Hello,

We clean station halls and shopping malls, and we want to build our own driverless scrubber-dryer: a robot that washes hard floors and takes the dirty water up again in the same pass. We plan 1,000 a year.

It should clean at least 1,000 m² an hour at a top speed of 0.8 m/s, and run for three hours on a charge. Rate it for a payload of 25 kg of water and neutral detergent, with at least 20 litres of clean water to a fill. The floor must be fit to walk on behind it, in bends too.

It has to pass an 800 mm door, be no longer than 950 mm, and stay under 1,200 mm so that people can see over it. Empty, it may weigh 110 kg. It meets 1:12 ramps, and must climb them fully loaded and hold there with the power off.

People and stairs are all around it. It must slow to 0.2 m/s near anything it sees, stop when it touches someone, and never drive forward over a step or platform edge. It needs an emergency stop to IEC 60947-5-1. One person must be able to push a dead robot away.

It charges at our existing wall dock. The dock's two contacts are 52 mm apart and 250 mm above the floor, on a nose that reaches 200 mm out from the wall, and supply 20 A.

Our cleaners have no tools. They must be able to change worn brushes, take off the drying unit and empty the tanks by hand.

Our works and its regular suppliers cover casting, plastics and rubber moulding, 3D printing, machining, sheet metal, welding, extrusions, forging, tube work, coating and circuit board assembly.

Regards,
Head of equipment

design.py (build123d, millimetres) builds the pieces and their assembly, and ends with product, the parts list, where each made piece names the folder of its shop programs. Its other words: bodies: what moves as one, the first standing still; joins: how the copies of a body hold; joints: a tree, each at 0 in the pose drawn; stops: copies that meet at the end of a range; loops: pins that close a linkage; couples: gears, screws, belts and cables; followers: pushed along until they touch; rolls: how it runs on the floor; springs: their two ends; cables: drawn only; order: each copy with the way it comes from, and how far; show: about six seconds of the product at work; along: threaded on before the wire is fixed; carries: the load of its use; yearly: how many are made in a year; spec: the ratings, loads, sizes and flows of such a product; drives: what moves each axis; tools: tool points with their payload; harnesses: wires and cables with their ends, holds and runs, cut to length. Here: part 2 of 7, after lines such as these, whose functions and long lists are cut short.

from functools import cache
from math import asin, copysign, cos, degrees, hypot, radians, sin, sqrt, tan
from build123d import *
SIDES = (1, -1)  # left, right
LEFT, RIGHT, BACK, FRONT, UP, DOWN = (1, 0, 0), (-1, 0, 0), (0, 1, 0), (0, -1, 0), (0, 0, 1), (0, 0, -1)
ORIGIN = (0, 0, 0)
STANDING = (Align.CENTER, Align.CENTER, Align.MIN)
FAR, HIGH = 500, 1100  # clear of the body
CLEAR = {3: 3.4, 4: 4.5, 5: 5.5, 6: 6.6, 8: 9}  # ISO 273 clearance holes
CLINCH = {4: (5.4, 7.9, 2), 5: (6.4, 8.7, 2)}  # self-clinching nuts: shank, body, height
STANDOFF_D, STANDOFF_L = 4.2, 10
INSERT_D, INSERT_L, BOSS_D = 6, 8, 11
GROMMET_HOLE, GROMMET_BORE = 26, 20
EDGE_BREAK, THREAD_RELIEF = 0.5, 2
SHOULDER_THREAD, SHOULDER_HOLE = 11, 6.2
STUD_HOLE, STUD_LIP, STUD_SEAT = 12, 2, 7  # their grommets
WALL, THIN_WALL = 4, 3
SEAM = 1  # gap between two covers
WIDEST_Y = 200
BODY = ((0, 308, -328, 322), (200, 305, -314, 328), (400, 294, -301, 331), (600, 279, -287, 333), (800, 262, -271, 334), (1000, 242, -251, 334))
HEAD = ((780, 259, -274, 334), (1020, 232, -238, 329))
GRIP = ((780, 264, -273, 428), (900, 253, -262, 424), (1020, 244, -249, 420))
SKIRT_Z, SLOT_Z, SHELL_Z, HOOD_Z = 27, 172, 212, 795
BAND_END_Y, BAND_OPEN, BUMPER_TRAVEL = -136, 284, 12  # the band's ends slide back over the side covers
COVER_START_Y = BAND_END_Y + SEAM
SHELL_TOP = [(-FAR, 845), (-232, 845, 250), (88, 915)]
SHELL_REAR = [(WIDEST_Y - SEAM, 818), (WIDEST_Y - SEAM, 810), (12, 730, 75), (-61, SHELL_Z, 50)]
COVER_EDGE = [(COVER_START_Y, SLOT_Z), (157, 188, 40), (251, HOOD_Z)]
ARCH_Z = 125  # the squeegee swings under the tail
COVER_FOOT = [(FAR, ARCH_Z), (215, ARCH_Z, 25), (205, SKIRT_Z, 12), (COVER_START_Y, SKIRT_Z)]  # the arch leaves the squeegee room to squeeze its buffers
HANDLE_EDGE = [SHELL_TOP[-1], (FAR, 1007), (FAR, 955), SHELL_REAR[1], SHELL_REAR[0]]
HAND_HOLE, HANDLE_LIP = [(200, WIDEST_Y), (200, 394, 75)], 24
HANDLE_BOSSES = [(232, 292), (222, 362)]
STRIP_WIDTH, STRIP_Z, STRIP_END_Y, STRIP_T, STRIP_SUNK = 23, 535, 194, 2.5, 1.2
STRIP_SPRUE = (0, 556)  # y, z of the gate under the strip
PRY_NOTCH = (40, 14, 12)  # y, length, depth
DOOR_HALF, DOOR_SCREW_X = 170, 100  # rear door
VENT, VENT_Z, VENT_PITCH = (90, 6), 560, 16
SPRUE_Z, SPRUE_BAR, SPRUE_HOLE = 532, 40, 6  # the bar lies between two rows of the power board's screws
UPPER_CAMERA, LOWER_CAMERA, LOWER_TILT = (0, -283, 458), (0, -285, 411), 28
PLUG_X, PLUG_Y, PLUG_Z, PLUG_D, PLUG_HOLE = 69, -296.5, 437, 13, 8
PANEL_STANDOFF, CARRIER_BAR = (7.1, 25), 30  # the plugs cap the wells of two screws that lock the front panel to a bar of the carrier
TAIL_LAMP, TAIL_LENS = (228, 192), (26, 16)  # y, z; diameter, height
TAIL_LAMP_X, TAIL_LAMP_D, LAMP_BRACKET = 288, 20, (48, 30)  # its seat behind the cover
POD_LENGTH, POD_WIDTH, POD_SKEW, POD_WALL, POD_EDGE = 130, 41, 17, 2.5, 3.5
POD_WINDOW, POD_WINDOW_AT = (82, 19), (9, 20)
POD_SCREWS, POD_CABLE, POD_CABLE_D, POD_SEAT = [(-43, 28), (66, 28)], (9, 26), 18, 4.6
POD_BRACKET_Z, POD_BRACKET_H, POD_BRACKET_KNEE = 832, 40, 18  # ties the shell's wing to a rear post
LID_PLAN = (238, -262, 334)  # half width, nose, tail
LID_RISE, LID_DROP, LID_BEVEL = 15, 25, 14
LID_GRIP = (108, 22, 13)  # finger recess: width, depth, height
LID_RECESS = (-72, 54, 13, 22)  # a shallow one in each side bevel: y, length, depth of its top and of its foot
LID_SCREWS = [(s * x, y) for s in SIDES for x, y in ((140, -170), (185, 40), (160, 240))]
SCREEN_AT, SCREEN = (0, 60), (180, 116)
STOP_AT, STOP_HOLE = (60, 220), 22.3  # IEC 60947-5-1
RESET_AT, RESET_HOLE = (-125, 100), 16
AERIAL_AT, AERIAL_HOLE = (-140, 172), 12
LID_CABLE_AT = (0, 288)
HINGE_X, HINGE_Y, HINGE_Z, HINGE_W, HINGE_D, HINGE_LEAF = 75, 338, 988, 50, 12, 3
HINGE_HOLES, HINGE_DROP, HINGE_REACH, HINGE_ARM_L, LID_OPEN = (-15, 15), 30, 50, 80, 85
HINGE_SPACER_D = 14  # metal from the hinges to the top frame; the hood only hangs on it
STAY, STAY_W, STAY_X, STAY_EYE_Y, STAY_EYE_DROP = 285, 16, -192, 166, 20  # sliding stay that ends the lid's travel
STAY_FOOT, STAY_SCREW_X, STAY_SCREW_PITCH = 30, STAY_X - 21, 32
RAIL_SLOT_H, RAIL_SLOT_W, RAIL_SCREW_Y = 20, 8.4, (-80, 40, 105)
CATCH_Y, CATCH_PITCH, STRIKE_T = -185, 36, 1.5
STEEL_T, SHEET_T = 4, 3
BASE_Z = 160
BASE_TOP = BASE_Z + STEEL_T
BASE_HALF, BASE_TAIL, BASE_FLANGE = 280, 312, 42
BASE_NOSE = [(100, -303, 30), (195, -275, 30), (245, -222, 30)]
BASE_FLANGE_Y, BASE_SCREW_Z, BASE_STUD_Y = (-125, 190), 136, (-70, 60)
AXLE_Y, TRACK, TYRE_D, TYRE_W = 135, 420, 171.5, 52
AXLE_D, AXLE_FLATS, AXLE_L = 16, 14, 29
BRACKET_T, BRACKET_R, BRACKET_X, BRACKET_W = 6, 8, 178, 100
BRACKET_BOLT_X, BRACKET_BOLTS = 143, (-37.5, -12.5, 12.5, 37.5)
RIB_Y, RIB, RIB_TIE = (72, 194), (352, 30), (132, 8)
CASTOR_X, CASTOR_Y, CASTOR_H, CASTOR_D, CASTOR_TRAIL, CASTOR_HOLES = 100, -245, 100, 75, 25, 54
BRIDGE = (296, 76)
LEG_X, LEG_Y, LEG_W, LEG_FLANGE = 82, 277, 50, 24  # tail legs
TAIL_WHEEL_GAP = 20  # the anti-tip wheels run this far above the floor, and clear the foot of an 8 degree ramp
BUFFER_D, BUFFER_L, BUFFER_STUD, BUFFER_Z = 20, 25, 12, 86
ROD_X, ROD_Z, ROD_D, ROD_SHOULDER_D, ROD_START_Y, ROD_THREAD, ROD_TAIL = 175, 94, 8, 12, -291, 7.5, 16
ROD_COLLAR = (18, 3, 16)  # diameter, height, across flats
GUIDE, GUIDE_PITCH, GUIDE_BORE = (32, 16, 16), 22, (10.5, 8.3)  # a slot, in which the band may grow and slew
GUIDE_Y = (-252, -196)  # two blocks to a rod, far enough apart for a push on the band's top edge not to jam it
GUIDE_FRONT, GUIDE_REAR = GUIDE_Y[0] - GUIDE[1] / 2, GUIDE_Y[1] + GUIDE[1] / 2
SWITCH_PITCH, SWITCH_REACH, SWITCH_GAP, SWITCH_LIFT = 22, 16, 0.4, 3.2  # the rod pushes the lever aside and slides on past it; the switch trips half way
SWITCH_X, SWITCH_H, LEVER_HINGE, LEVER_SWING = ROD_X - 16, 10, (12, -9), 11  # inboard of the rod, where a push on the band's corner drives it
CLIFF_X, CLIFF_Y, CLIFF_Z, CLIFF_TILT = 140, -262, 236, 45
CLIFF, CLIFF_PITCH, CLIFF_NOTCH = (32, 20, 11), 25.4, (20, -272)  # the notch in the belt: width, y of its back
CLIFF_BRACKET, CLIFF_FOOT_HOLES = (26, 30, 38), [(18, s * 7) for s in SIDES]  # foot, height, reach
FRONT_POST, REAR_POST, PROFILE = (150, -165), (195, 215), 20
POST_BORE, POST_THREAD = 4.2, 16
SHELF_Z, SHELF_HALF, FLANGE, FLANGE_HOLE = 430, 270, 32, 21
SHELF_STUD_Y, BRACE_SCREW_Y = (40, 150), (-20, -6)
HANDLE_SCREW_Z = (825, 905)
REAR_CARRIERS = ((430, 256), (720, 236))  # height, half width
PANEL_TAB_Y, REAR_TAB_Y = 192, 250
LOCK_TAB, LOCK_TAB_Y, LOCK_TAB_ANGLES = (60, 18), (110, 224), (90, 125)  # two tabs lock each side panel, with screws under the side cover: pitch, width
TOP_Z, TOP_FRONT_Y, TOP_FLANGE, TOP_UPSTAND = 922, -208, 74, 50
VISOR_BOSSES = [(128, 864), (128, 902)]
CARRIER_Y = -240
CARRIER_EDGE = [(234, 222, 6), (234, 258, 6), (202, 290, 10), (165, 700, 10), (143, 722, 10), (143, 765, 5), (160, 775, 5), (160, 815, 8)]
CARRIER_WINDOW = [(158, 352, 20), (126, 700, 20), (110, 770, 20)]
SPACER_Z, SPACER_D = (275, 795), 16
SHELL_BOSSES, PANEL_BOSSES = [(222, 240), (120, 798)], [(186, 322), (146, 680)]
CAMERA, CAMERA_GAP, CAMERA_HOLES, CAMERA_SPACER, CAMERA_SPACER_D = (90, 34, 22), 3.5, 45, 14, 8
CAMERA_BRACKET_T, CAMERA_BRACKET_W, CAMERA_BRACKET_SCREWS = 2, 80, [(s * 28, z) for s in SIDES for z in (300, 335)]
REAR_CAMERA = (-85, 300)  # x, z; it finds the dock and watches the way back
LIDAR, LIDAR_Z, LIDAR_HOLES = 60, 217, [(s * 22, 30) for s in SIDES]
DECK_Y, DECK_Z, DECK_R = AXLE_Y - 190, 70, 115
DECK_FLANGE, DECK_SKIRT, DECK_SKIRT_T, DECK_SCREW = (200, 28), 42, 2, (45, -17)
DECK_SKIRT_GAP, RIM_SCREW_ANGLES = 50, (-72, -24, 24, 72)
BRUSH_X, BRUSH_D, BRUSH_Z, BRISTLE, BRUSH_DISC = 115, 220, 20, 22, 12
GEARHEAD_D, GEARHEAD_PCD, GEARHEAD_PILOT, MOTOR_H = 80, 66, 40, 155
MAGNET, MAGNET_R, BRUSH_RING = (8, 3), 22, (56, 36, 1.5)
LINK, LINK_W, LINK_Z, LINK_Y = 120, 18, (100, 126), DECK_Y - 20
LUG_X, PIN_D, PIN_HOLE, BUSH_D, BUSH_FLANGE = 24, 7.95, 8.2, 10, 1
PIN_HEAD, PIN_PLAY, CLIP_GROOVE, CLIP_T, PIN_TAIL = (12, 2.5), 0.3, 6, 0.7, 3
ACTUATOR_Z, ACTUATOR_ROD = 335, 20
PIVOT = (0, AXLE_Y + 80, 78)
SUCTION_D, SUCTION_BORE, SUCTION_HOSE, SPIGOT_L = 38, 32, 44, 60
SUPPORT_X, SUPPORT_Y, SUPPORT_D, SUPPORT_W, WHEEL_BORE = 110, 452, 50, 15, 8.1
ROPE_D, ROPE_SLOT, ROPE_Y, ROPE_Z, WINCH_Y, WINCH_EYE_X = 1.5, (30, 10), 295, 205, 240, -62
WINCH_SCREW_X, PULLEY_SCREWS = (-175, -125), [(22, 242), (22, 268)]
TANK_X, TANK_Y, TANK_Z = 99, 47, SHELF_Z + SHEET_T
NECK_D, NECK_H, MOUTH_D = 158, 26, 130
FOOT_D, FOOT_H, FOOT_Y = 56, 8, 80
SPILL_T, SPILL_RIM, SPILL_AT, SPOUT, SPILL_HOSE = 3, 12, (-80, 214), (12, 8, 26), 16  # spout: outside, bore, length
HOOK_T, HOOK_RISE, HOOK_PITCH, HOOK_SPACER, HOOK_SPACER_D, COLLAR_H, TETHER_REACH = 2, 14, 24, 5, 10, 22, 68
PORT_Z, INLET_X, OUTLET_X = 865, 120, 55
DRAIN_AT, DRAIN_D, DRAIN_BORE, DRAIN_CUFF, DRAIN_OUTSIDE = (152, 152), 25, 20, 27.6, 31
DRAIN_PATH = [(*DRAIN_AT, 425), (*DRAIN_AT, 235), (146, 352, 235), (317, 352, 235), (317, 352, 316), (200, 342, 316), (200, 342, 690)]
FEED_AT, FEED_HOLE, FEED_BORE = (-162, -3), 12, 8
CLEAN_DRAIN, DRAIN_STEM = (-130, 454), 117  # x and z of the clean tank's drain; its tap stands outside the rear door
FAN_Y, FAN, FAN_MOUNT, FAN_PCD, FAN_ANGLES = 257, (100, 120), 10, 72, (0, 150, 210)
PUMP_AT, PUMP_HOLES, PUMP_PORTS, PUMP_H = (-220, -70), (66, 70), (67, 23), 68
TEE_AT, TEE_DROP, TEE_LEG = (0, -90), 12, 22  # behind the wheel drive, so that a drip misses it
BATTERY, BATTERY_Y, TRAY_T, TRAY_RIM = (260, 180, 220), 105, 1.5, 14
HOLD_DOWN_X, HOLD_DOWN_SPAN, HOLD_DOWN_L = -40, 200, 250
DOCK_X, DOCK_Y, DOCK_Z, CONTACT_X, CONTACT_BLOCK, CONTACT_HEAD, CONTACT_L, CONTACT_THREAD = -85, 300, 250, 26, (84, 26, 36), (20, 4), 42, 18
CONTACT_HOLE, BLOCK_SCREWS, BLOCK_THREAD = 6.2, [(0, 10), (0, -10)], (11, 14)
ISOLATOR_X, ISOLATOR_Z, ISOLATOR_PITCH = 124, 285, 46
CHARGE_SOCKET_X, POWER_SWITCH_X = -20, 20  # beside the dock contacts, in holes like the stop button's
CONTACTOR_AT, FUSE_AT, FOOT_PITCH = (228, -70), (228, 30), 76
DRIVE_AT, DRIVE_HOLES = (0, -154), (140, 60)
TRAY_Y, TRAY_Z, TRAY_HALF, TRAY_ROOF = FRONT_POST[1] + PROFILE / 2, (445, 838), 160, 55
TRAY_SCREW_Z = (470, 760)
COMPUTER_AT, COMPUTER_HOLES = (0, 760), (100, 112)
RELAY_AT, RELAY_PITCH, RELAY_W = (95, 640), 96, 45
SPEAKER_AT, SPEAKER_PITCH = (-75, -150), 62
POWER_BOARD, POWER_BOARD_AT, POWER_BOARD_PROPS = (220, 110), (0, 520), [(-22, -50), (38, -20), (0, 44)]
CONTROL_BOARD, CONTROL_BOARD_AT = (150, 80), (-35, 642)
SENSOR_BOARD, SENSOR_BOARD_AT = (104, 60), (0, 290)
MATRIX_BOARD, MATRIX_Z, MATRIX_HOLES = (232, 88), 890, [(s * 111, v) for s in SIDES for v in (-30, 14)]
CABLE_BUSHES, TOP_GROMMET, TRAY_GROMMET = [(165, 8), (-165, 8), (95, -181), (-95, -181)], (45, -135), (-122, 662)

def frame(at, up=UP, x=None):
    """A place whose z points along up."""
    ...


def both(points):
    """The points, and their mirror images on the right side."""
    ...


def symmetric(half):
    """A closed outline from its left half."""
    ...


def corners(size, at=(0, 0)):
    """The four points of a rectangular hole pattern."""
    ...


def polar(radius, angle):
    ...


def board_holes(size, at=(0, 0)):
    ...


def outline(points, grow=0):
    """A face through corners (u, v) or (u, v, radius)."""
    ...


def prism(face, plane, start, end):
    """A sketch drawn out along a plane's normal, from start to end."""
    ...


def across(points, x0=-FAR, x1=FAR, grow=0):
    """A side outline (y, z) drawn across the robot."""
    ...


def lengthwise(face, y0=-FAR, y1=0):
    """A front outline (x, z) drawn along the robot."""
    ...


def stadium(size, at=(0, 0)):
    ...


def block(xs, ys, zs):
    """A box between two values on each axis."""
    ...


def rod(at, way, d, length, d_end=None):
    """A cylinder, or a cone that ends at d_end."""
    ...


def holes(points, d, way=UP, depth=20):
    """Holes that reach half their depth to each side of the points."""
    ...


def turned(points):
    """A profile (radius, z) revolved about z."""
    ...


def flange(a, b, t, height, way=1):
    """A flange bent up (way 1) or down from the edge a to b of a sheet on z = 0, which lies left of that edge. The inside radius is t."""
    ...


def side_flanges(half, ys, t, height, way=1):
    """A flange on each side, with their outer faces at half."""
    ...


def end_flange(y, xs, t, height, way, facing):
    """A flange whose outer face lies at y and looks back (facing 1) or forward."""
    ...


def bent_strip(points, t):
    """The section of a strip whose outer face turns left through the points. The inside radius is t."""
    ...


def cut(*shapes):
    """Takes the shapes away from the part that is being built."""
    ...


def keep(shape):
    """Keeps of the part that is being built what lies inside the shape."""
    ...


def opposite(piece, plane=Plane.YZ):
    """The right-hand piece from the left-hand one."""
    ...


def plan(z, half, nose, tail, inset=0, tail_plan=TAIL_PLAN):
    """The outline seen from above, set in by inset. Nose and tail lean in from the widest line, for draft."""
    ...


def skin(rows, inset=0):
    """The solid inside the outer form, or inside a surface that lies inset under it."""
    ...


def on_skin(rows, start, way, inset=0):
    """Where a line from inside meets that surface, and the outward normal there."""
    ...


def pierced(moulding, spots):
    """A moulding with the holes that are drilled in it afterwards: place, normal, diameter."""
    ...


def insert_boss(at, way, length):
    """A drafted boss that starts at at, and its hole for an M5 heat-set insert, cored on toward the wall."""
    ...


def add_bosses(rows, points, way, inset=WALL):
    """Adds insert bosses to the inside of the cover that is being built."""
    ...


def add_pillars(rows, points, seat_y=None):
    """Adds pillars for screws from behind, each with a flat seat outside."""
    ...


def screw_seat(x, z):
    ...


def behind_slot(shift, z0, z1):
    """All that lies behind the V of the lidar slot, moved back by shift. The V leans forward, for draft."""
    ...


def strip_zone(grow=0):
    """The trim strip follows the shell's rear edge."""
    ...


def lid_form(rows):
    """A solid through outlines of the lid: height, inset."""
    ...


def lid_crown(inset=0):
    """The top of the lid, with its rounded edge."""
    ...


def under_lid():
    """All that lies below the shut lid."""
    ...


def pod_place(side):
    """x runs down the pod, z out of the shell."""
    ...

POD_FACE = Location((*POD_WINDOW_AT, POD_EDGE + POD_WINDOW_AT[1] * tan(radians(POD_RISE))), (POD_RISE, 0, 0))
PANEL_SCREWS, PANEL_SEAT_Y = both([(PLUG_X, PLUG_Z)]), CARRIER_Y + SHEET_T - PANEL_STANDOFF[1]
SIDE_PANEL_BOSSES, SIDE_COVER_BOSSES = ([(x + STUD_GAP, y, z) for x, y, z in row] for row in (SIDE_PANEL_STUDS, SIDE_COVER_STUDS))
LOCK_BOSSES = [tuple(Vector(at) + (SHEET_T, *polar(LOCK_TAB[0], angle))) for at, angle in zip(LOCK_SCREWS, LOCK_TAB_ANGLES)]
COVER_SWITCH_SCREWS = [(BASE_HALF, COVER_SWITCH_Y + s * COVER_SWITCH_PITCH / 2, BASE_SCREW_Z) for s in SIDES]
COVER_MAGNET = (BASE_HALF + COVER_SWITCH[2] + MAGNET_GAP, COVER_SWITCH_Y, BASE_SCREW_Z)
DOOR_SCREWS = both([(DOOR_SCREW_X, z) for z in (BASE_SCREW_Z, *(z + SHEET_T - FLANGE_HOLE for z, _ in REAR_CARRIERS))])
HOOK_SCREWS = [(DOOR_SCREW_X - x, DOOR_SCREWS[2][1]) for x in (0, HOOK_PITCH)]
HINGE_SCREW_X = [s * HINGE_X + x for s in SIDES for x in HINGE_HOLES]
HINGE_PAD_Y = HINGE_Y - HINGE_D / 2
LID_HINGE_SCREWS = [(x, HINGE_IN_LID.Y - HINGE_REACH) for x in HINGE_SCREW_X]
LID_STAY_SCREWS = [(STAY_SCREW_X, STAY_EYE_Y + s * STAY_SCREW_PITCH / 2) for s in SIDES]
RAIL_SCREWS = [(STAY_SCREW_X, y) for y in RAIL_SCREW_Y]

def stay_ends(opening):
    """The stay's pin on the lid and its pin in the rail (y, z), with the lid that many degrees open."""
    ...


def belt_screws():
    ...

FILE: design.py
def make_belt():
    with BuildPart() as part:
        add(behind_slot(0, BASE_TOP, SHELL_Z + THIN_WALL))
        add(block((-FAR, FAR), (-FAR, 0), (SHELL_Z, SHELL_Z + THIN_WALL)))
        cut(behind_slot(THIN_WALL, BASE_Z, SHELL_Z + 10))
        keep(Solid.extrude(Face(plan(BASE_Z, *BODY[1][1:], WALL + 1.5)), (0, 0, 70)))
        cut(rod((0, CARRIER_Y - LIDAR / 2, SHELL_Z - 1), UP, LIDAR - 2, 10))
        cut(*[block((s * CLIFF_X - CLIFF_NOTCH[0] / 2, s * CLIFF_X + CLIFF_NOTCH[0] / 2), (-FAR, CLIFF_NOTCH[1]), (SLOT_Z, FAR)) for s in SIDES])
        for x, y in belt_screws():
            add(block((x - 9, x + 9), (y - 20, y + 7), (BASE_TOP, BASE_TOP + THIN_WALL)) & behind_slot(1, BASE_Z, SHELL_Z))
        cut(*holes([(x, y, BASE_TOP) for x, y in belt_screws()], CLEAR[4]))
    return part.part


def side_panel_moulding():
    edge = [*COVER_EDGE, (WIDEST_Y, HOOD_Z), (WIDEST_Y, SHELL_REAR[1][1]), *SHELL_REAR[2:], (COVER_START_Y, SHELL_Z)]
    with BuildPart() as part:
        add(skin(BODY))
        keep(across(edge, 0, grow=-SEAM))
        cut(skin(BODY, WALL))
        cut(strip_zone(0.2) - skin(BODY, STRIP_SUNK))
        add_bosses(BODY, SIDE_PANEL_BOSSES + LOCK_BOSSES, LEFT)
    return part.part


def side_panel_holes():
    return [(on_skin(BODY, (0, *STRIP_SPRUE), LEFT, STRIP_SUNK)[0], LEFT, SPRUE_HOLE)]


@cache
def make_side_panel_left():
    return pierced(side_panel_moulding(), side_panel_holes())


def make_side_panel_right():
    return opposite(make_side_panel_left())


def make_side_strip_left():
    with BuildPart() as part:
        add(strip_zone())
        keep(skin(BODY, STRIP_SUNK - 0.1 - STRIP_T))
        cut(skin(BODY, STRIP_SUNK - 0.1))
    return part.part


def make_side_strip_right():
    return opposite(make_side_strip_left())


def side_cover_moulding():
    y, length, depth = PRY_NOTCH
    with BuildPart() as part:
        add(skin(BODY))
        keep(across(COVER_EDGE + [(FAR, HOOD_Z)] + COVER_FOOT, DOOR_HALF + SEAM))
        cut(skin(BODY, WALL))
        cut(block((0, FAR), (y - length / 2, y + length / 2), (SLOT_Z + 10 - depth, SHELL_Z)))
        add_bosses(BODY, SIDE_COVER_BOSSES, LEFT)
        add(rod(COVER_MAGNET, LEFT, MAGNET[0] + 4, 15, MAGNET[0] + 4.5) & skin(BODY, WALL - 1))
        cut(rod(COVER_MAGNET, LEFT, MAGNET[0] + 0.1, MAGNET[1]), rod(COVER_MAGNET, LEFT, MAGNET[0] - 1.5, 15, MAGNET[0] - 2) & skin(BODY, WALL))
    return part.part


def side_cover_holes():
    return [(on_skin(BODY, (0, *TAIL_LAMP), LEFT)[0], LEFT, TAIL_LENS[0] + 2 * SEAM)]


@cache
def make_side_cover_left():
    return pierced(side_cover_moulding(), side_cover_holes())


def make_side_cover_right():
    return opposite(make_side_cover_left())


def make_rear_door():
    w, _, h = CONTACT_BLOCK
    with BuildPart() as part:
        add(skin(BODY))
        keep(block((-DOOR_HALF, DOOR_HALF), (WIDEST_Y, FAR), (ARCH_Z, HOOD_Z)))
        cut(skin(BODY, WALL))
        add_pillars(BODY, DOOR_SCREWS)
        add_pillars(BODY, HOOK_SCREWS[1:], screw_seat(*HOOK_SCREWS[0]))
        with BuildSketch(Plane.XZ):
            with Locations((DOCK_X, DOCK_Z)):
                RectangleRounded(w + 3, h + 3, 2)
            with Locations(REAR_CAMERA):
                RectangleRounded(CAMERA[0] + 3, CAMERA[1] + 3, 13.5)
            with Locations((ISOLATOR_X, ISOLATOR_Z)):
                Circle(17)
            with Locations((CHARGE_SOCKET_X, DOCK_Z), (POWER_SWITCH_X, DOCK_Z)):
                Circle(14)
            with Locations((DRAIN_PATH[2][0] + 20, DRAIN_PATH[2][2])):
                SlotOverall(76, DRAIN_OUTSIDE + 5)
            with Locations((CLEAN_DRAIN[0] - 7, CLEAN_DRAIN[1])):
                SlotOverall(44, 28)  # passes over the drain tap and its lever
            with Locations((0, VENT_Z)), GridLocations(VENT[0] + 20, VENT_PITCH, 2, 6):
                SlotOverall(*VENT)
        extrude(amount=-FAR, mode=Mode.SUBTRACT)
    return part.part


VISOR_EDGE = [*SHELL_TOP, (WIDEST_Y, SHELL_TOP[-1][1] + 2), (WIDEST_Y, HIGH), (-FAR, HIGH)]


def make_visor():
    with BuildPart() as part:
        add(skin(HEAD))
        keep(across(VISOR_EDGE, grow=-SEAM / 2) & under_lid())
        cut(skin(HEAD, WALL))
        add_bosses(HEAD, [(x, TOP_FRONT_Y, z) for x, z in both(VISOR_BOSSES)], FRONT)
    return part.part


def make_hood():
    pad_z, r = HINGE_Z - HINGE_DROP, HINGE_SPACER_D / 2 + 2.6
    with BuildPart() as part:
        add(skin(HEAD))
        keep(block((-FAR, FAR), (WIDEST_Y + SEAM / 2, FAR), (HOOD_Z + SEAM, HIGH)) & under_lid())
        cut(skin(HEAD, WALL))
        for x in HINGE_SCREW_X:
            wall, length = on_skin(HEAD, (x, 0, pad_z), BACK, WALL / 2)[0].Y - BASE_TAIL, HINGE_PAD_Y - BASE_TAIL
            add(frame((x, BASE_TAIL, pad_z), BACK, LEFT) * turned([(0, 0), (r, 0), (r + 0.3, wall), (r, length), (0, length)]))
        cut(*[rod((x, BASE_TAIL, pad_z), BACK, HINGE_SPACER_D + 0.6, 30, HINGE_SPACER_D) for x in HINGE_SCREW_X])
        cut(rod((INLET_X, 0, PORT_Z), BACK, SUCTION_D + 3, FAR))
        cut(*[block((s * HINGE_X - 14, s * HINGE_X + 14), (0, FAR), (HINGE_Z + 1, HIGH)) for s in SIDES])
        slot = [(WIDEST_Y, TOP_Z - 2.5), (BASE_TAIL, TOP_Z - 0.5), (BASE_TAIL, TOP_Z + SHEET_T + 0.5), (WIDEST_Y, TOP_Z + SHEET_T + 2.5)]
        web = [(WIDEST_Y, 860), (BASE_TAIL, 862), *slot[2:]]
        for s in SIDES:  # the handle brackets pass through
            x = REAR_POST[0] + PROFILE / 2
            cut(across(slot, *sorted((s * x, s * FAR))), across(web, *sorted((s * (x - 1), s * (x + SHEET_T + 3)))))
    return part.part


def under_handle_top(depth):
    (y0, z0), (y1, z1) = HANDLE_EDGE[:2]
    return across([(2 * y0 - y1, 2 * z0 - z1 - depth), (y1, z1 - depth), (y1, 700), (2 * y0 - y1, 700)])


def hand_hole(grow=0):
    """The opening between the hood and the handle's grip."""
    return Solid.make_loft([(Plane.XY.offset(z) * outline(symmetric(HAND_HOLE), grow + lean)).outer_wire() for z, lean in ((900, -2), (1020, 1))], ruled=True)


def make_handle():
    (y0, z0), (y1, z1) = HANDLE_EDGE[:2]
    with BuildPart() as part:
        add(skin(GRIP))
        keep(across(HANDLE_EDGE, grow=-SEAM / 2))
        cut(skin(GRIP, WALL) & under_handle_top(WALL + SEAM / 2))
        add(hand_hole(THIN_WALL) & (under_handle_top(2) - under_handle_top(HANDLE_LIP)) & block((-FAR, FAR), (HAND_HOLE[1][1] - 45, FAR), (0, HIGH)))
        cut(hand_hole())
        cut(skin(HEAD, -2))
        for x, y in both(HANDLE_BOSSES):
            length = z0 + (z1 - z0) * (y - y0) / (y1 - y0) - WALL - 1 - TOP_Z - SHEET_T
            boss, bore = insert_boss((x, y, TOP_Z + SHEET_T), UP, length)
            add(boss & under_handle_top(2))
            cut(*bore)
    return part.part


def make_pod_left():
    with BuildPart() as part:
        add(pod_form())
        cut(pod_form(POD_WALL))
        for x, y in POD_SCREWS:
            add(rod((x, y, 0), UP, 6.4, 30, 7.2) & pod_form(1))
            cut(rod((x, y, 0), UP, 2.4, 14, 2.15))
        cut(prism(stadium(POD_WINDOW, POD_WINDOW_AT), Plane.XY, 0, 40))
    return part.part


def pod_form(inset=0):
    """A wedge whose face looks forward, outward and down."""
    foot = [(-POD_LENGTH / 2, 0, 5), (POD_LENGTH / 2, 0, 5), (POD_LENGTH / 2 + POD_SKEW, POD_WIDTH, 5), (-POD_LENGTH / 2 + POD_SKEW, POD_WIDTH, 5)]
    walls = Solid.make_loft([(Plane.XY.offset(z) * outline(foot, -inset - lean)).outer_wire() for z, lean in ((-inset, 0.01), (32, 1))], ruled=True)
    return walls & POD_FACE * block((-FAR, FAR), (-FAR, FAR), (-FAR, -inset))


def make_pod_right():
    return opposite(make_pod_left(), Plane.XZ)


def make_lid():
    with BuildPart() as part:
        add(lid_crown())
        cut(lid_crown(THIN_WALL))
        add([rod((x, y, 0), UP, 8.4, LID_RISE - 2, 8.8) for x, y in LID_SCREWS])
        cut(*[rod((x, y, 0), UP, 3.4, LID_RISE - THIN_WALL, 3.15) for x, y in LID_SCREWS])
        with BuildSketch():
            with Locations(SCREEN_AT):
                RectangleRounded(*SCREEN, 4)
            for at, d in ((STOP_AT, STOP_HOLE), (RESET_AT, RESET_HOLE + 0.2), (AERIAL_AT, AERIAL_HOLE)):
                with Locations(at):
                    Circle(d / 2)
        extrude(amount=2 * LID_RISE, mode=Mode.SUBTRACT)
    return part.part


def liner_form(inset=0):
    """The bevelled underside of the lid, with its recesses and screw wells."""
    slope, top = LID_BEVEL / LID_DROP, 1 if inset else 0
    form = lid_form([(z, 1.15 * inset - slope * z) for z in (inset - LID_DROP, top)])
    w, depth, h = LID_GRIP
    back = LID_PLAN[1] + LID_BEVEL + depth
    grip = [Plane.XY.offset(z) * outline(symmetric([(w / 2 + g, -FAR), (w / 2 + g, back + g, 6 + g)])) for z, g in ((-LID_DROP - 1, inset + 2), (h - LID_DROP + inset, inset))]
    wells = [rod((x, y, -LID_DROP - 1), UP, 12 + 2 * inset, LID_DROP + 1 - THIN_WALL + inset * 1.2, 10 + 2 * inset) for x, y in LID_SCREWS]
    middle, length, roof, foot = LID_RECESS
    side = [(length / 2 + inset + 1, -LID_DROP - 1), (length / 2 + inset, inset - roof, 3 + inset)]
    recesses = across([(middle + u, *rest) for u, *rest in symmetric(side)]) - lid_form([(z, inset + slope * foot - (z + foot) / 30) for z in (-LID_DROP - 2, 0)])
    return form.cut(Solid.make_loft([f.outer_wire() for f in grip]), *recesses.solids(), *wells)


def make_lid_liner():
    inserts = [(x, y, -LID_DROP) for x, y in LID_HINGE_SCREWS + LID_STAY_SCREWS]
    with BuildPart() as part:
        add(liner_form())
        cut(liner_form(THIN_WALL))
        add([rod(Vector(at) + (0, 0, 1), UP, BOSS_D + 0.4, 10, BOSS_D) for at in inserts])
        cut(*[rod(at, UP, INSERT_D, 12) for at in inserts])
        cut(*holes([(*LID_CABLE_AT, -LID_DROP)], GROMMET_HOLE), *holes(LID_SCREWS, CLEAR[4]))
    return part.part


# ---- Chassis ----
HANGER_Y = LINK_Y - LINK
LINK_SPAN = 2 * STEEL_T + BUSH_FLANGE
CHEEK_SPAN = 2 * (LUG_X + STEEL_T)
REAR_CARRIER_Y = REAR_POST[1] + PROFILE / 2
BRACKET_BOLT_PLACES = both([(BRACKET_BOLT_X, AXLE_Y + y) for y in BRACKET_BOLTS])
CASTOR_SCREW_PLACES = both(corners((CASTOR_HOLES, CASTOR_HOLES), (CASTOR_X, 0)))
ROD_GRIP = GUIDE_REAR - ROD_START_Y
ROD_SHOULDER = GUIDE_FRONT - ROD_START_Y - BUMPER_TRAVEL
SWITCH_Y = ROD_START_Y + ROD_GRIP + ROD_TAIL + SWITCH_GAP + SWITCH_LIFT + SWITCH_REACH
GUIDE_SCREW_PLACES = [(ROD_X + s * GUIDE_PITCH / 2, y) for s in SIDES for y in GUIDE_Y]
SWITCH_SCREW_PLACES = [(SWITCH_X, SWITCH_Y + s * SWITCH_PITCH / 2) for s in SIDES]
BRACE_SCREW_PLACES = [(SHELF_HALF, y, SHELF_Z + FLANGE_HOLE) for y in BRACE_SCREW_Y]
CLIFF_SEAT_X = CLIFF_X + CLIFF[2] / 2
CLIFF_SCREW_PLACES = both([(CLIFF_SEAT_X + x, CLIFF_Z + z) for x, z in CLIFF_FOOT_HOLES])
COMPUTER_PEGS, COMPUTER_SCREWS = (corners(COMPUTER_HOLES, COMPUTER_AT)[k::2] for k in (0, 1))
FOOT_SCREW_PLACES = [(x, y + s * FOOT_PITCH / 2) for x, y in (CONTACTOR_AT, FUSE_AT) for s in SIDES]
UNIT_SCREW_PLACES = FOOT_SCREW_PLACES + corners(DRIVE_HOLES, DRIVE_AT) + corners(PUMP_HOLES, PUMP_AT)
WINCH_SCREW_PLACES = [(x, WINCH_Y) for x in WINCH_SCREW_X]
HOLD_DOWN_PLACES = [(HOLD_DOWN_X, BATTERY_Y + s * HOLD_DOWN_SPAN / 2) for s in SIDES]
FAN_MOUNT_PLACES = [(OUTLET_X + x, FAN_Y + y) for x, y in (polar(FAN_PCD / 2, a) for a in FAN_ANGLES)]
TEE_SCREW_PLACES = [(TEE_AT[0] + s * 12, TEE_AT[1] - 13) for s in SIDES]
SPEAKER_SCREW_PLACES = [(SPEAKER_AT[0] + s * SPEAKER_PITCH / 2, SPEAKER_AT[1]) for s in SIDES]
RELAY_SCREW_PLACES = [(RELAY_AT[0], RELAY_AT[1] + s * RELAY_PITCH / 2) for s in SIDES]
POWER_BOARD_HOLES = board_holes(POWER_BOARD) + POWER_BOARD_PROPS
TRAY_STANDOFF_PLACES = [(POWER_BOARD_AT[0] + x, POWER_BOARD_AT[1] + y) for x, y in POWER_BOARD_HOLES] + board_holes(CONTROL_BOARD, CONTROL_BOARD_AT)
MOTOR_SCREW_PLACES = both([(BRUSH_X + x, y) for x, y in (polar(GEARHEAD_PCD / 2, 45 + 90 * k) for k in range(4))])
RIM_SCREWS = [(Vector(*polar(DECK_R, a), DECK_SCREW[1]), Vector(polar(1, a))) for a in RIM_SCREW_ANGLES]  # from the left brush's axis: place, outward normal
SKIRT_SCREWS = [(Vector(DECK_SCREW[0] - BRUSH_X, s * DECK_R, DECK_SCREW[1]), Vector(0, s, 0)) for s in SIDES] + RIM_SCREWS
DECK_ENDS = [Location((s * BRUSH_X, 0, 0), (0, 0, 90 - s * 90)) for s in SIDES]


def make_base_plate():
    side, tail = BASE_HALF - 2 * STEEL_T, BASE_TAIL - 2 * STEEL_T
    with BuildPart() as part:
        with BuildSketch():
            add(outline(symmetric(BASE_NOSE + [(side, -140, 30), (side, 235, 30), (205, 288, 30), (135, tail, 30)])))
            with Locations(*both([(TRACK / 2 + 1, AXLE_Y)])):
                RectangleRounded(TYRE_W + 10, 104, 8, mode=Mode.SUBTRACT)
            with Locations(*both([(BRUSH_X, DECK_Y - 12)])):
                SlotOverall(GEARHEAD_D + 36, GEARHEAD_D + 12, rotation=90, mode=Mode.SUBTRACT)
            with Locations((0, ROPE_Y - 2)):
                SlotOverall(*ROPE_SLOT, mode=Mode.SUBTRACT)
        extrude(amount=STEEL_T)
        add([*side_flanges(BASE_HALF, BASE_FLANGE_Y, STEEL_T, BASE_FLANGE, -1), end_flange(BASE_TAIL, (-120, 120), STEEL_T, BASE_FLANGE, -1, 1)])
        z = BASE_SCREW_Z - BASE_Z
        cut(
            *holes([(0, DECK_Y)], ACTUATOR_ROD + 20),
            *holes(CABLE_BUSHES, GROMMET_HOLE),
            *holes([(OUTLET_X, FAN_Y)], SUCTION_HOSE + 3),
            *holes([SPILL_AT], SPILL_HOSE + 1),
            *holes(BRACKET_BOLT_PLACES + [PIVOT[:2]], CLEAR[8]),
            *holes(both([FRONT_POST, REAR_POST]) + WINCH_SCREW_PLACES, CLEAR[5]),
            *holes(UNIT_SCREW_PLACES + PULLEY_SCREWS + belt_screws(), 4),
            *holes(HOLD_DOWN_PLACES, 6),
            *holes(both([(BASE_HALF, y, z) for y in BASE_STUD_Y]), STUD_HOLE, LEFT),
            *holes(both([(BASE_HALF, LOCK_TAB_Y[0], z)]), CLINCH[5][0], LEFT),
            *holes(both([(x, y, z) for x, y, _ in COVER_SWITCH_SCREWS]), 3, LEFT),
            *holes(both([(DOOR_SCREW_X, BASE_TAIL, z)]), CLINCH[5][0], BACK),
        )
    return part.part


def make_cross_rib():
    with BuildPart() as part:
        extrude(outline(symmetric([(RIB[0] / 2 - 18, 0, 8), (RIB[0] / 2, 18, 8), (RIB[0] / 2, RIB[1])])), STEEL_T)
        cut(*holes(both([RIB_TIE]), CLEAR[6]))  # for the ties that keep the wheel cables off the deck
    return part.part


def make_castor_bridge():
    w, depth = BRIDGE
    with BuildPart() as part:
        Box(w - 4 * STEEL_T, depth, STEEL_T, align=STANDING)
        add(side_flanges(w / 2, (-depth / 2, depth / 2), STEEL_T, BASE_Z - CASTOR_H))
        cut(*holes(CASTOR_SCREW_PLACES, CLEAR[6]))
    return part.part


def make_bumper_bracket_left():
    """Welded beside the castor bridge. Two guide blocks and a switch hang under it, at half the band's height. The front post's screw passes its inner edge."""
    t, root, front = STEEL_T, BRIDGE[0] / 2 + 2 * STEEL_T, GUIDE_FRONT
    edge, tab = ROD_X + GUIDE[0] / 2 + 7, SWITCH_Y + SWITCH_PITCH / 2 + 7
    with BuildPart() as part:
        extrude(outline([(root, front), (edge, front, 4), (edge, GUIDE_REAR, 10), (SWITCH_X + 7, tab, 4), (SWITCH_X - 5, tab, 4), (root, GUIDE_REAR)]), t)
        add(flange((root, CASTOR_Y + BRIDGE[1] / 2), (root, front), t, 50))
        cut(*holes(GUIDE_SCREW_PLACES, 4), *holes(SWITCH_SCREW_PLACES, 3))
    return part.part


def make_bumper_bracket_right():
    return opposite(make_bumper_bracket_left())


def make_tail_leg():
    """A channel under the tail, drawn as seen from the side. It carries an anti-tip wheel, and the buffer that ends the squeegee's swing."""
    t, axle, knee = STEEL_T, TAIL_WHEEL_GAP + SUPPORT_D / 2, TAIL_WHEEL_GAP + SUPPORT_D + 6
    web = LEG_W / 2 - 2 * t
    with BuildPart() as part:
        extrude(outline(symmetric([(web - 3, axle - 13, 10), (web, knee - 8), (web, BASE_Z)])), t)
        add(side_flanges(LEG_W / 2, (knee, BASE_Z), t, LEG_FLANGE))
        cut(*holes([(0, axle)], SHOULDER_HOLE), *holes([(0, BUFFER_Z)], CLEAR[6]))
    return part.part


def make_cliff_bracket():
    """An angle on the cover carrier. Its four tapped holes take a sensor on either diagonal, so that it serves on both sides."""
    t, (foot, h, reach) = SHEET_T, CLIFF_BRACKET
    with BuildPart() as part:
        extrude(outline([(2 * t, -h / 2), (foot, -h / 2, 3), (foot, h / 2, 3), (2 * t, h / 2)]), t)
        add(flange((2 * t, h / 2), (2 * t, -h / 2), t, reach))
        cut(*holes(CLIFF_FOOT_HOLES, CLEAR[3]), *holes([(0, *at) for at in corners(polar(CLIFF_PITCH, CLIFF_TILT), (0, CARRIER_Y - CLIFF_Y))], 3, LEFT))
    return part.part


def pod_bracket_place():
    """The bend of the left pod bracket, where the inside of the shell's wing meets the plane of the rear post's front. z points forward, y up the bend."""
    seat, y = Plane(pod_place(1) * Pos(0, 0, -POD_SEAT)), REAR_POST[1] - PROFILE / 2
    return frame(seat.intersect(Axis((0, y, POD_BRACKET_Z), LEFT)), FRONT, (seat.z_dir.X, 0, seat.z_dir.Z))


@cache
def make_pod_bracket_left():
    """A foot on the rear post, a knee that clears the hood, and an arm that the pod's two screws clamp inside the shell's wing."""
    t, h, knee, local = SHEET_T, POD_BRACKET_H, POD_BRACKET_KNEE, pod_bracket_place().inverse()
    pod, screw = local * pod_place(1) * Pos(0, 0, -POD_SEAT), (local * Pos(*REAR_POST, POD_BRACKET_Z)).position
    out = Plane(pod).z_dir
    arm = Plane(ORIGIN, x_dir=out.cross(Vector(BACK)), z_dir=-out)
    front, rear, cable = (arm.to_local_coords((pod * Pos(at)).position) for at in (*POD_SCREWS, POD_CABLE))
    section = [(screw.X - 10, 0), (-knee, 0), *[(arm.x_dir.X * reach, arm.x_dir.Z * reach) for reach in (knee, knee + 2 * t)]]
    edge = [(knee + t, -h / 2), (rear.X + 10, -h / 2, 8), (cable.X + 18, cable.Y - 20, 20), (front.X + 11, front.Y - 4, 6), (front.X + 6, front.Y + 9, 6)]
    with BuildPart() as part:
        add(lengthwise(bent_strip(section, t), -h / 2, h / 2))
        add(prism(outline([*edge, (cable.X, front.Y, 20), (rear.X, h / 2, 20), (knee + t, h / 2)]), arm, 0, t))
        cut(*holes([(screw.X, screw.Y)], CLEAR[6]), *holes([arm.from_local_coords(at) for at in (front, rear)], CLEAR[3], out))
        cut(*holes([arm.from_local_coords(cable)], POD_CABLE_D + 8, out))
    return part.part


def make_pod_bracket_right():
    return opposite(make_pod_bracket_left())


def make_panel_tab():
    pitch, w = LOCK_TAB
    with BuildPart() as part:
        extrude(stadium((pitch + w, w), (pitch / 2, 0)), SHEET_T)
        cut(*holes([(0, 0), (pitch, 0)], CLEAR[5]))
    return part.part


def make_lamp_bracket():
    """Welded on the base. It holds a tail lamp, so that the side cover comes off without a lead. The origin lies under its outer face."""
    t, (foot, w), z = STEEL_T, LAMP_BRACKET, TAIL_LAMP[1] - BASE_TOP
    with BuildPart() as part:
        extrude(outline([(-foot, -w / 2, 4), (-2 * t, -w / 2), (-2 * t, w / 2), (-foot, w / 2, 4)]), t)
        add(flange((-2 * t, -w / 2), (-2 * t, w / 2), t, z + w / 2))
        cut(*holes([(0, 0, z)], TAIL_LAMP_D, LEFT))
    return part.part


def make_side_brace():
    """Holds the shelf, and so the tanks, against braking. Drawn as seen from the side."""
    front, rear, z = BASE_FLANGE_Y[0], BRACE_SCREW_Y[1] + 8, SHELF_Z + FLANGE_HOLE - BASE_TOP
    with BuildPart() as part:
        with BuildSketch():
            add(outline([(front, 0), (rear, 0), (rear, z + 10, 5), (BRACE_SCREW_Y[0] - 6, z + 10, 5)]))
            add(outline([(front + 24, 14, 6), (rear - 18, 14, 6), (rear - 18, z - 16, 4)]), mode=Mode.SUBTRACT)
        extrude(amount=STEEL_T)
        cut(*holes([(y, z) for y in BRACE_SCREW_Y], 4))
    return part.part

def make_link_hanger():
    top = BASE_Z - LINK_Z[0]
    with BuildPart() as part:
        extrude(outline([(-11, -11, 10), (11, -11, 10), (14, 34, 20), (45, top - 8, 4), (45, top), (-11, top)]), STEEL_T)
        cut(*holes([(0, z - LINK_Z[0]) for z in LINK_Z], PIN_HOLE))
    return part.part


def make_actuator_cheek():
    height = ACTUATOR_Z - BASE_TOP
    with BuildPart() as part:
        extrude(outline(symmetric([(42, 0), (14, height + 14, 12)])), STEEL_T)
        cut(*holes([(0, height)], PIN_HOLE))
    return part.part


def make_dock_plate():
    z, high, edge = DOCK_Z - BASE_TOP, ISOLATOR_Z - BASE_TOP, ISOLATOR_X + 32
    legs = [(-120, 0), (-50, 0), (-50, 56, 12), (50, 56, 12), (50, 0), (120, 0)]
    lobe = [(124, high - 25, 8), (edge, high - 25, 6), (edge, high + 25, 8), (edge - 66, high + 25, 8), (edge - 96, z + 28, 20)]
    eye = REAR_CAMERA[1] - BASE_TOP
    mast = [(-52, z + 28, 8), (-52, eye + 14, 8), (-132, eye + 14, 8), (-132, z - 20, 8)]
    with BuildPart() as part:
        extrude(outline([*legs, *lobe, *mast]), STEEL_T)
        cut(*holes([(REAR_CAMERA[0] + s * CAMERA_HOLES / 2, eye) for s in SIDES], CLEAR[3]))
        cut(*holes([(DOCK_X + s * CONTACT_X, z) for s in SIDES], 24), *holes([(DOCK_X + x, z + v) for x, v in BLOCK_SCREWS], CLEAR[4]))
        cut(*holes([(ISOLATOR_X, high)], 32), *holes([(ISOLATOR_X + s * ISOLATOR_PITCH / 2, high) for s in SIDES], CLEAR[4]))
        cut(*holes([(CHARGE_SOCKET_X, z), (POWER_SWITCH_X, z)], STOP_HOLE))
    return part.part


def make_battery_tray():
    w, d = (size / 2 + TRAY_T + 0.5 for size in BATTERY[:2])
    with BuildPart() as part:
        Box(2 * w - 4 * TRAY_T, 2 * d - 4 * TRAY_T, TRAY_T, align=STANDING)
        add(side_flanges(w, (8 - d, d - 8), TRAY_T, TRAY_RIM) + [end_flange(s * d, (8 - w, w - 8), TRAY_T, TRAY_RIM, 1, s) for s in SIDES])
        cut(*holes(corners((w, d)), 14))  # plug welds
    return part.part


def make_hold_down_bar():
    """Slides out sideways once its nuts are slack."""
    with BuildPart() as part:
        extrude(stadium((24, HOLD_DOWN_SPAN + 24)), STEEL_T)
        cut(*[prism(stadium((CLEAR[6] + 20, CLEAR[6]), (10, s * HOLD_DOWN_SPAN / 2)), Plane.XY, 0, STEEL_T) for s in SIDES])
    return part.part


def make_wheel_bracket():
    """The origin is where the axle meets the outer face."""
    top, reach, t = BASE_Z - TYRE_D / 2, 50, BRACKET_T
    section = [(0, -24), (0, top, BRACKET_R + t), (-reach, top), (-reach, top - t), (-t, top - t, BRACKET_R), (-t, -24)]
    with BuildPart() as part:
        add(lengthwise(outline(section), -BRACKET_W / 2, BRACKET_W / 2))
        keep(across(symmetric([(22, -23, 12), (BRACKET_W / 2, 32), (BRACKET_W / 2, top)])))
        cut(holes([ORIGIN], AXLE_D + 0.3, LEFT)[0] & block((-20, 20), (-AXLE_FLATS / 2 - 0.1, AXLE_FLATS / 2 + 0.1), (-20, 20)))
        cut(*holes([(BRACKET_BOLT_X - BRACKET_X, y, top) for y in BRACKET_BOLTS], CLEAR[8]))
    return part.part


def profile_outline():
    """20 x 20 slot 6 profile."""
    h = PROFILE / 2
    slot = [(3.1, h), (3.1, h - 1.8), (5.5, h - 1.8), (5.5, h - 3.2), (2.5, h - 6.2)]
    side = [(h - 1, h), *symmetric(slot), (1 - h, h)]
    return [(x * c - y * s, x * s + y * c) for c, s in ((1, 0), (0, 1), (-1, 0), (0, -1)) for x, y in side]


def make_post():
    length = TOP_Z - BASE_TOP
    with BuildPart() as part:
        extrude(outline(profile_outline()), length)
        cut(rod(ORIGIN, UP, POST_BORE, length), rod(ORIGIN, UP, 5, POST_THREAD), rod((0, 0, length), DOWN, 5, POST_THREAD))
    return part.part


def make_shelf():
    t, rear_y, z = SHEET_T, REAR_POST[1] - PROFILE / 2, SHEET_T - FLANGE_HOLE
    side, front, rear = SHELF_HALF - 2 * t, TRAY_Y + 2 * t, rear_y - 2 * t
    with BuildPart() as part:
        extrude(outline(symmetric([(175, front, 10), (side, -50, 20), (side, rear, 15)])), t)
        add([*side_flanges(SHELF_HALF, (-30, 175), t, FLANGE), end_flange(TRAY_Y, (-164, 164), t, FLANGE, -1, -1), end_flange(rear_y, (-240, 240), t, FLANGE, -1, 1)])
        cut(
            *holes(corners((2 * TANK_X, 2 * FOOT_Y), (0, TANK_Y)), FOOT_D + 0.3, depth=8),
            *holes([DRAIN_AT], DRAIN_OUTSIDE + 7),
            *holes([FEED_AT], 30),
            *holes(TEE_SCREW_PLACES, 3),
            *holes(both([(FRONT_POST[0], TRAY_Y, z), (REAR_POST[0], rear_y, z)]), CLEAR[5], BACK),
            *holes(both([(SHELF_HALF, y, FLANGE_HOLE) for y in SHELF_STUD_Y]), STUD_HOLE, LEFT),
            *holes(both([(SHELF_HALF, y, FLANGE_HOLE) for y in BRACE_SCREW_Y]), CLEAR[4], LEFT),
        )
    return part.part


def rear_carrier(half, tab_holes, sizes=(STUD_HOLE, STUD_HOLE)):
    """A bracket behind the rear posts, with tabs for the side covers and a flange for the rear door."""
    t, z, start = SHEET_T, SHEET_T - FLANGE_HOLE, min(REAR_POST[1], tab_holes[0] - 13)
    with BuildPart() as part:
        extrude(outline(symmetric([(214, REAR_CARRIER_Y + 2 * t, 2), (214, start, 3), (half - 2 * t, start), (half - 2 * t, tab_holes[-1] + 13), (150, BASE_TAIL - 2 * t, 30)])), t)
        add([end_flange(REAR_CARRIER_Y, (x - 14, x + 14), t, FLANGE, 1, -1) for x, _ in both([REAR_POST])])
        add([*side_flanges(half, (tab_holes[0] - 12, tab_holes[-1] + 12), t, FLANGE), end_flange(BASE_TAIL, (-120, 120), t, FLANGE, -1, 1)])
        cut(
            *holes([(OUTLET_X, FAN_Y)], SUCTION_D + 10),
            *holes(both([(REAR_POST[0], REAR_CARRIER_Y, FLANGE_HOLE)]), CLEAR[5], BACK),
            *[hole for y, d in zip(tab_holes, sizes) for hole in holes(both([(half, y, FLANGE_HOLE)]), d, LEFT)],
            *holes(both([(DOOR_SCREW_X, BASE_TAIL, z)]), CLINCH[5][0], BACK),
        )
    return part.part


def make_fan_carrier():
    with BuildPart() as part:
        add(rear_carrier(REAR_CARRIERS[0][1], [LOCK_TAB_Y[1], REAR_TAB_Y], (CLINCH[5][0], STUD_HOLE)))
        cut(*holes(FAN_MOUNT_PLACES, CLEAR[4]))
    return part.part


def make_upper_carrier():
    with BuildPart() as part:
        add(rear_carrier(REAR_CARRIERS[1][1], [PANEL_TAB_Y, REAR_TAB_Y]))
        cut(*holes([(HOOK_SCREWS[1][0], BASE_TAIL, SHEET_T - FLANGE_HOLE)], CLINCH[5][0], BACK))
    return part.part


def make_top_frame():
    t = SHEET_T
    front, rear = TOP_FRONT_Y + 2 * t, BASE_TAIL - 2 * t
    backing = [(round(on_skin(HEAD, (0, y, TOP_Z + t), LEFT, WALL)[0].X - 0.4, 1), y) for y in (-40, 60, WIDEST_Y - 5)]  # its edges back the visor's wings
    with BuildPart() as part:
        extrude(outline(symmetric([(165, front, 30), (220, -125, 60), *backing, (228, 232, 15), (120, rear, 15)])), t)
        add([end_flange(TOP_FRONT_Y, (-142, 142), t, TOP_FLANGE, -1, -1), end_flange(BASE_TAIL, (-110, 110), t, TOP_UPSTAND, 1, 1)])
        cut(
            *holes(both([(TANK_X, TANK_Y)]), NECK_D + 3),
            *holes([TOP_GROMMET], GROMMET_HOLE),
            *holes([SPILL_AT], SPOUT[0] + 1),
            *holes(both([FRONT_POST, REAR_POST]), CLEAR[5]),
            *holes(RAIL_SCREWS, CLINCH[4][0]),
            *holes(SPEAKER_SCREW_PLACES + both([(CATCH_PITCH / 2, CATCH_Y)]), 3),
            *holes([Vector(SPEAKER_AT) + polar(12, 60 * k) for k in range(6)] + [SPEAKER_AT], 7),
            *holes(both([(x, TOP_FRONT_Y, z - TOP_Z) for x, z in VISOR_BOSSES]), CLEAR[5], BACK),
            *holes([(x, TOP_FRONT_Y, MATRIX_Z + v - TOP_Z) for x, v in MATRIX_HOLES], STANDOFF_D, BACK),
            *holes([(x, BASE_TAIL, HINGE_Z - HINGE_DROP - TOP_Z) for x in HINGE_SCREW_X], CLINCH[5][0], BACK),
        )
    return part.part


def make_handle_bracket_left():
    """A web on a rear post, with a flange for the handle. Drawn as seen from the side."""
    t, y, top, (low, _) = SHEET_T, REAR_POST[1], TOP_Z - SHEET_T, HANDLE_SCREW_Z
    start, tip = HANDLE_BOSSES[0][1] - 12, HANDLE_BOSSES[1][1] + 12
    with BuildPart() as part:
        extrude(outline([(y - 10, low - 12, 4), (y + 12, low - 12, 10), (start, top - 50, 60), (tip + 1, top - 8, 4), (tip + 1, top), (y - 10, top, 4)]), t)
        add(end_flange(TOP_Z + t, (start, tip), t, 34, 1, 1))
        cut(lengthwise(outline([(start + 30, 35), (tip + 2, 24), (tip + 2, 35)]), 0, HIGH))
        cut(*holes([(y, z) for z in HANDLE_SCREW_Z], CLEAR[5]), *holes([(v, TOP_Z, u - REAR_POST[0] - PROFILE / 2) for u, v in HANDLE_BOSSES], CLEAR[5], BACK))
    return part.part


def make_handle_bracket_right():
    return opposite(make_handle_bracket_left())


def stay_angle(ys, height, way, nose=0):
    """An angle with its upright leg at STAY_X, and its foot toward the right. The foot's front corner is cut back by nose."""
    root, edge = STAY_X - 2 * STEEL_T, STAY_X - STAY_FOOT
    foot = outline([(root, ys[0]), (root, ys[1]), (edge, ys[1], 5), (edge, ys[0] + nose, 5)])
    return [prism(foot, Plane.XY, 0, STEEL_T), flange((root, ys[0]), (root, ys[1]), STEEL_T, height, way)]


def make_stay_rail():
    """Stands on the top frame. With the lid open, the stay's pin meets the rear end of its slot."""
    shut, opened = (stay_ends(opening)[1][0] for opening in (0, LID_OPEN))
    front, rear = shut - PIN_D / 2 - 2, opened + PIN_D / 2
    with BuildPart() as part:
        add(stay_angle((round(front) - 6, round(rear) + 14), RAIL_SLOT_H + 10, 1, STAY_FOOT))
        cut(prism(stadium((rear - front, RAIL_SLOT_W), ((front + rear) / 2, RAIL_SLOT_H)), Plane.YZ, -FAR, 0), *holes(RAIL_SCREWS, CLEAR[4]))
    return part.part


def make_stay_bracket():
    """Hangs under the lid."""
    with BuildPart() as part:
        add(stay_angle([STAY_EYE_Y - s * (STAY_SCREW_PITCH / 2 + 9) for s in SIDES], STAY_EYE_DROP + 10, -1))
        cut(*holes([(STAY_X, STAY_EYE_Y, STEEL_T - STAY_EYE_DROP)], PIN_HOLE, LEFT), *holes(LID_STAY_SCREWS, CLEAR[5]))
    return part.part


def flat_link(length, width):
    with BuildPart() as part:
        extrude(stadium((length + width, width), (length / 2, 0)), STEEL_T)
        cut(*holes([(0, 0), (length, 0)], BUSH_D))
    return part.part


def make_lid_stay():
    return flat_link(STAY, STAY_W)


def make_cover_carrier():
    with BuildPart() as part:
        with BuildSketch():
            add(outline(symmetric(CARRIER_EDGE)))
            add((outline(symmetric(CARRIER_WINDOW)) - stadium((FAR, CARRIER_BAR), (0, PLUG_Z))).faces(), mode=Mode.SUBTRACT)
            with Locations(*both([(88, 290)])):
                RectangleRounded(64, 80, 14, mode=Mode.SUBTRACT)
        extrude(amount=SHEET_T)
        cut(*holes(both(SHELL_BOSSES + [(FRONT_POST[0], z) for z in SPACER_Z]), CLEAR[5]), *holes(both(PANEL_BOSSES), STUD_HOLE))
        cut(*holes([(x, LIDAR_Z + z) for x, z in LIDAR_HOLES], CLEAR[4]), *holes(CAMERA_BRACKET_SCREWS, CLINCH[4][0]))
        cut(*holes(CLIFF_SCREW_PLACES, 3), *holes(board_holes(SENSOR_BOARD, SENSOR_BOARD_AT), STANDOFF_D), *holes(PANEL_SCREWS, PANEL_STANDOFF[0]))
    return part.part


def spacer(d, bore, length):
    with BuildPart() as part:
        Cylinder(d / 2, length, align=STANDING)
        chamfer(part.edges().filter_by(GeomType.CIRCLE), EDGE_BREAK)
        cut(rod(ORIGIN, UP, bore, length))
    return part.part


CARRIER_SPACER_L = FRONT_POST[1] - PROFILE / 2 - CARRIER_Y - SHEET_T
CAMERA_PLACES = [Location(at, turn) * Pos(0, 0, -CAMERA_GAP - CAMERA[2]) for at, turn in ((UPPER_CAMERA, (90, 0, 0)), (LOWER_CAMERA, (90 + LOWER_TILT, 0, 180)))]


def make_carrier_spacer():
    return spacer(SPACER_D, CLEAR[6], CARRIER_SPACER_L)


def make_hook_spacer():
    return spacer(HOOK_SPACER_D, CLEAR[5], HOOK_SPACER)


def make_hinge_spacer():
    return spacer(HINGE_SPACER_D, CLEAR[5], HINGE_PAD_Y - BASE_TAIL)


def make_camera_spacer():
    return spacer(CAMERA_SPACER_D, CLEAR[3], CAMERA_SPACER)


def make_camera_bracket():
    """One strip: upright on the carrier, leaning for the lower camera, upright again for the upper one."""
    t, lean = CAMERA_BRACKET_T, tan(radians(LOWER_TILT))
    seat = (CAMERA_PLACES[1] * Pos(0, 0, -CAMERA_SPACER)).position
    low, high = CARRIER_Y - t, CAMERA_PLACES[0].position.Y
    z0, z1 = (seat.Z + (seat.Y - y) / lean for y in (low, high))
    shift, foot, top = t * tan(radians(LOWER_TILT / 2)), CAMERA_BRACKET_SCREWS[0][1] - 12, UPPER_CAMERA[2] + 12
    section = [(low, foot), (low, z0, t), (high, z1, 2 * t), (high, top), (high + t, top), (high + t, z1 + shift, t), (low + t, z0 + shift, 2 * t), (low + t, foot)]
    with BuildPart() as part:
        add(across(section, -CAMERA_BRACKET_W / 2, CAMERA_BRACKET_W / 2))
        cut(*holes([(x, low, z) for x, z in CAMERA_BRACKET_SCREWS], CLEAR[4], BACK))
        for place, gap in zip(CAMERA_PLACES, (0, CAMERA_SPACER)):
            cut(*[place * hole for hole in holes(both([(CAMERA_HOLES / 2, 0, -gap)]), CLEAR[3], depth=8)])
    return part.part


def make_electronics_tray():
    """Drawn as seen from the front: x, height. Its drip roof points forward."""
    t = SHEET_T
    with BuildPart() as part:
        extrude(outline(symmetric([(TRAY_HALF, TRAY_Z[0], 8), (TRAY_HALF, TRAY_Z[1] - 2 * t, 8)])), t)
        add(end_flange(TRAY_Z[1], (-108, 108), t, TRAY_ROOF, 1, 1))
        cut(*holes(both([(FRONT_POST[0], z) for z in TRAY_SCREW_Z]), CLEAR[5]), *holes(TRAY_STANDOFF_PLACES, STANDOFF_D))
        cut(*holes(COMPUTER_SCREWS + RELAY_SCREW_PLACES, CLINCH[4][0]), *holes(COMPUTER_PEGS, SHOULDER_HOLE), *holes([TRAY_GROMMET], GROMMET_HOLE))
        cut(*holes(both(SHELL_BOSSES[1:]), 18))  # the driver passes to the shell's screws
    return part.part


def make_guide_block():
    """Hangs under a bumper bracket."""
    with BuildPart() as part:
        Box(*GUIDE)
        cut(lengthwise(stadium(GUIDE_BORE), -GUIDE[1], GUIDE[1]), *holes(both([(GUIDE_PITCH / 2, 0)]), CLEAR[4]))
    return part.part


def clip_end(r, z, tail=PIN_TAIL):
    """The profile of a pin's end from the groove for a DIN 6799 clip, which starts at z."""
    groove, end = CLIP_T + 0.1, z + tail
    return [(r, z), (CLIP_GROOVE / 2, z), (CLIP_GROOVE / 2, z + groove), (r, z + groove), (r, end - EDGE_BREAK), (r - EDGE_BREAK, end), (0, end)]


def make_bumper_rod():
    """Screws into the band. Its collar seats the spring, its shoulder stops on the guide block, and its end trips the switch."""
    d, h, flats = ROD_COLLAR
    thread = [(0, -ROD_THREAD), (1.9, -ROD_THREAD), (2.5, 0.6 - ROD_THREAD), (2.5, -THREAD_RELIEF), (1.9, -THREAD_RELIEF), (1.9, 0)]
    shoulder = [(ROD_SHOULDER_D / 2, h), (ROD_SHOULDER_D / 2, ROD_SHOULDER), (ROD_D / 2, ROD_SHOULDER)]
    with BuildPart() as part:
        add(turned([*thread, (d / 2, 0), (d / 2, h), *shoulder, *clip_end(ROD_D / 2, ROD_GRIP, ROD_TAIL)]))
        keep(block((-d, d), (-flats / 2, flats / 2), (-FAR, FAR)))
    return part.part


def make_contact_block():
    """The origin is the middle of the face on the dock plate; z points to the dock."""
    w, depth, h = CONTACT_BLOCK
    with BuildPart() as part:
        Box(w, h, depth, align=STANDING)
        cut(*holes(both([(CONTACT_X, 0)]), CONTACT_HOLE, depth=80), *[rod(at, UP, *size) for at in BLOCK_SCREWS for size in zip((4, 3.3), BLOCK_THREAD)])
    return part.part


def make_charging_contact():
    d, h = CONTACT_HEAD
    with BuildPart() as part:
        add(turned([(0, -h), (d / 2 - 1, -h), (d / 2, 1 - h), (d / 2, 0), (3, 0), (3, CONTACT_L - 0.8), (2.2, CONTACT_L), (0, CONTACT_L)]))
    return part.part
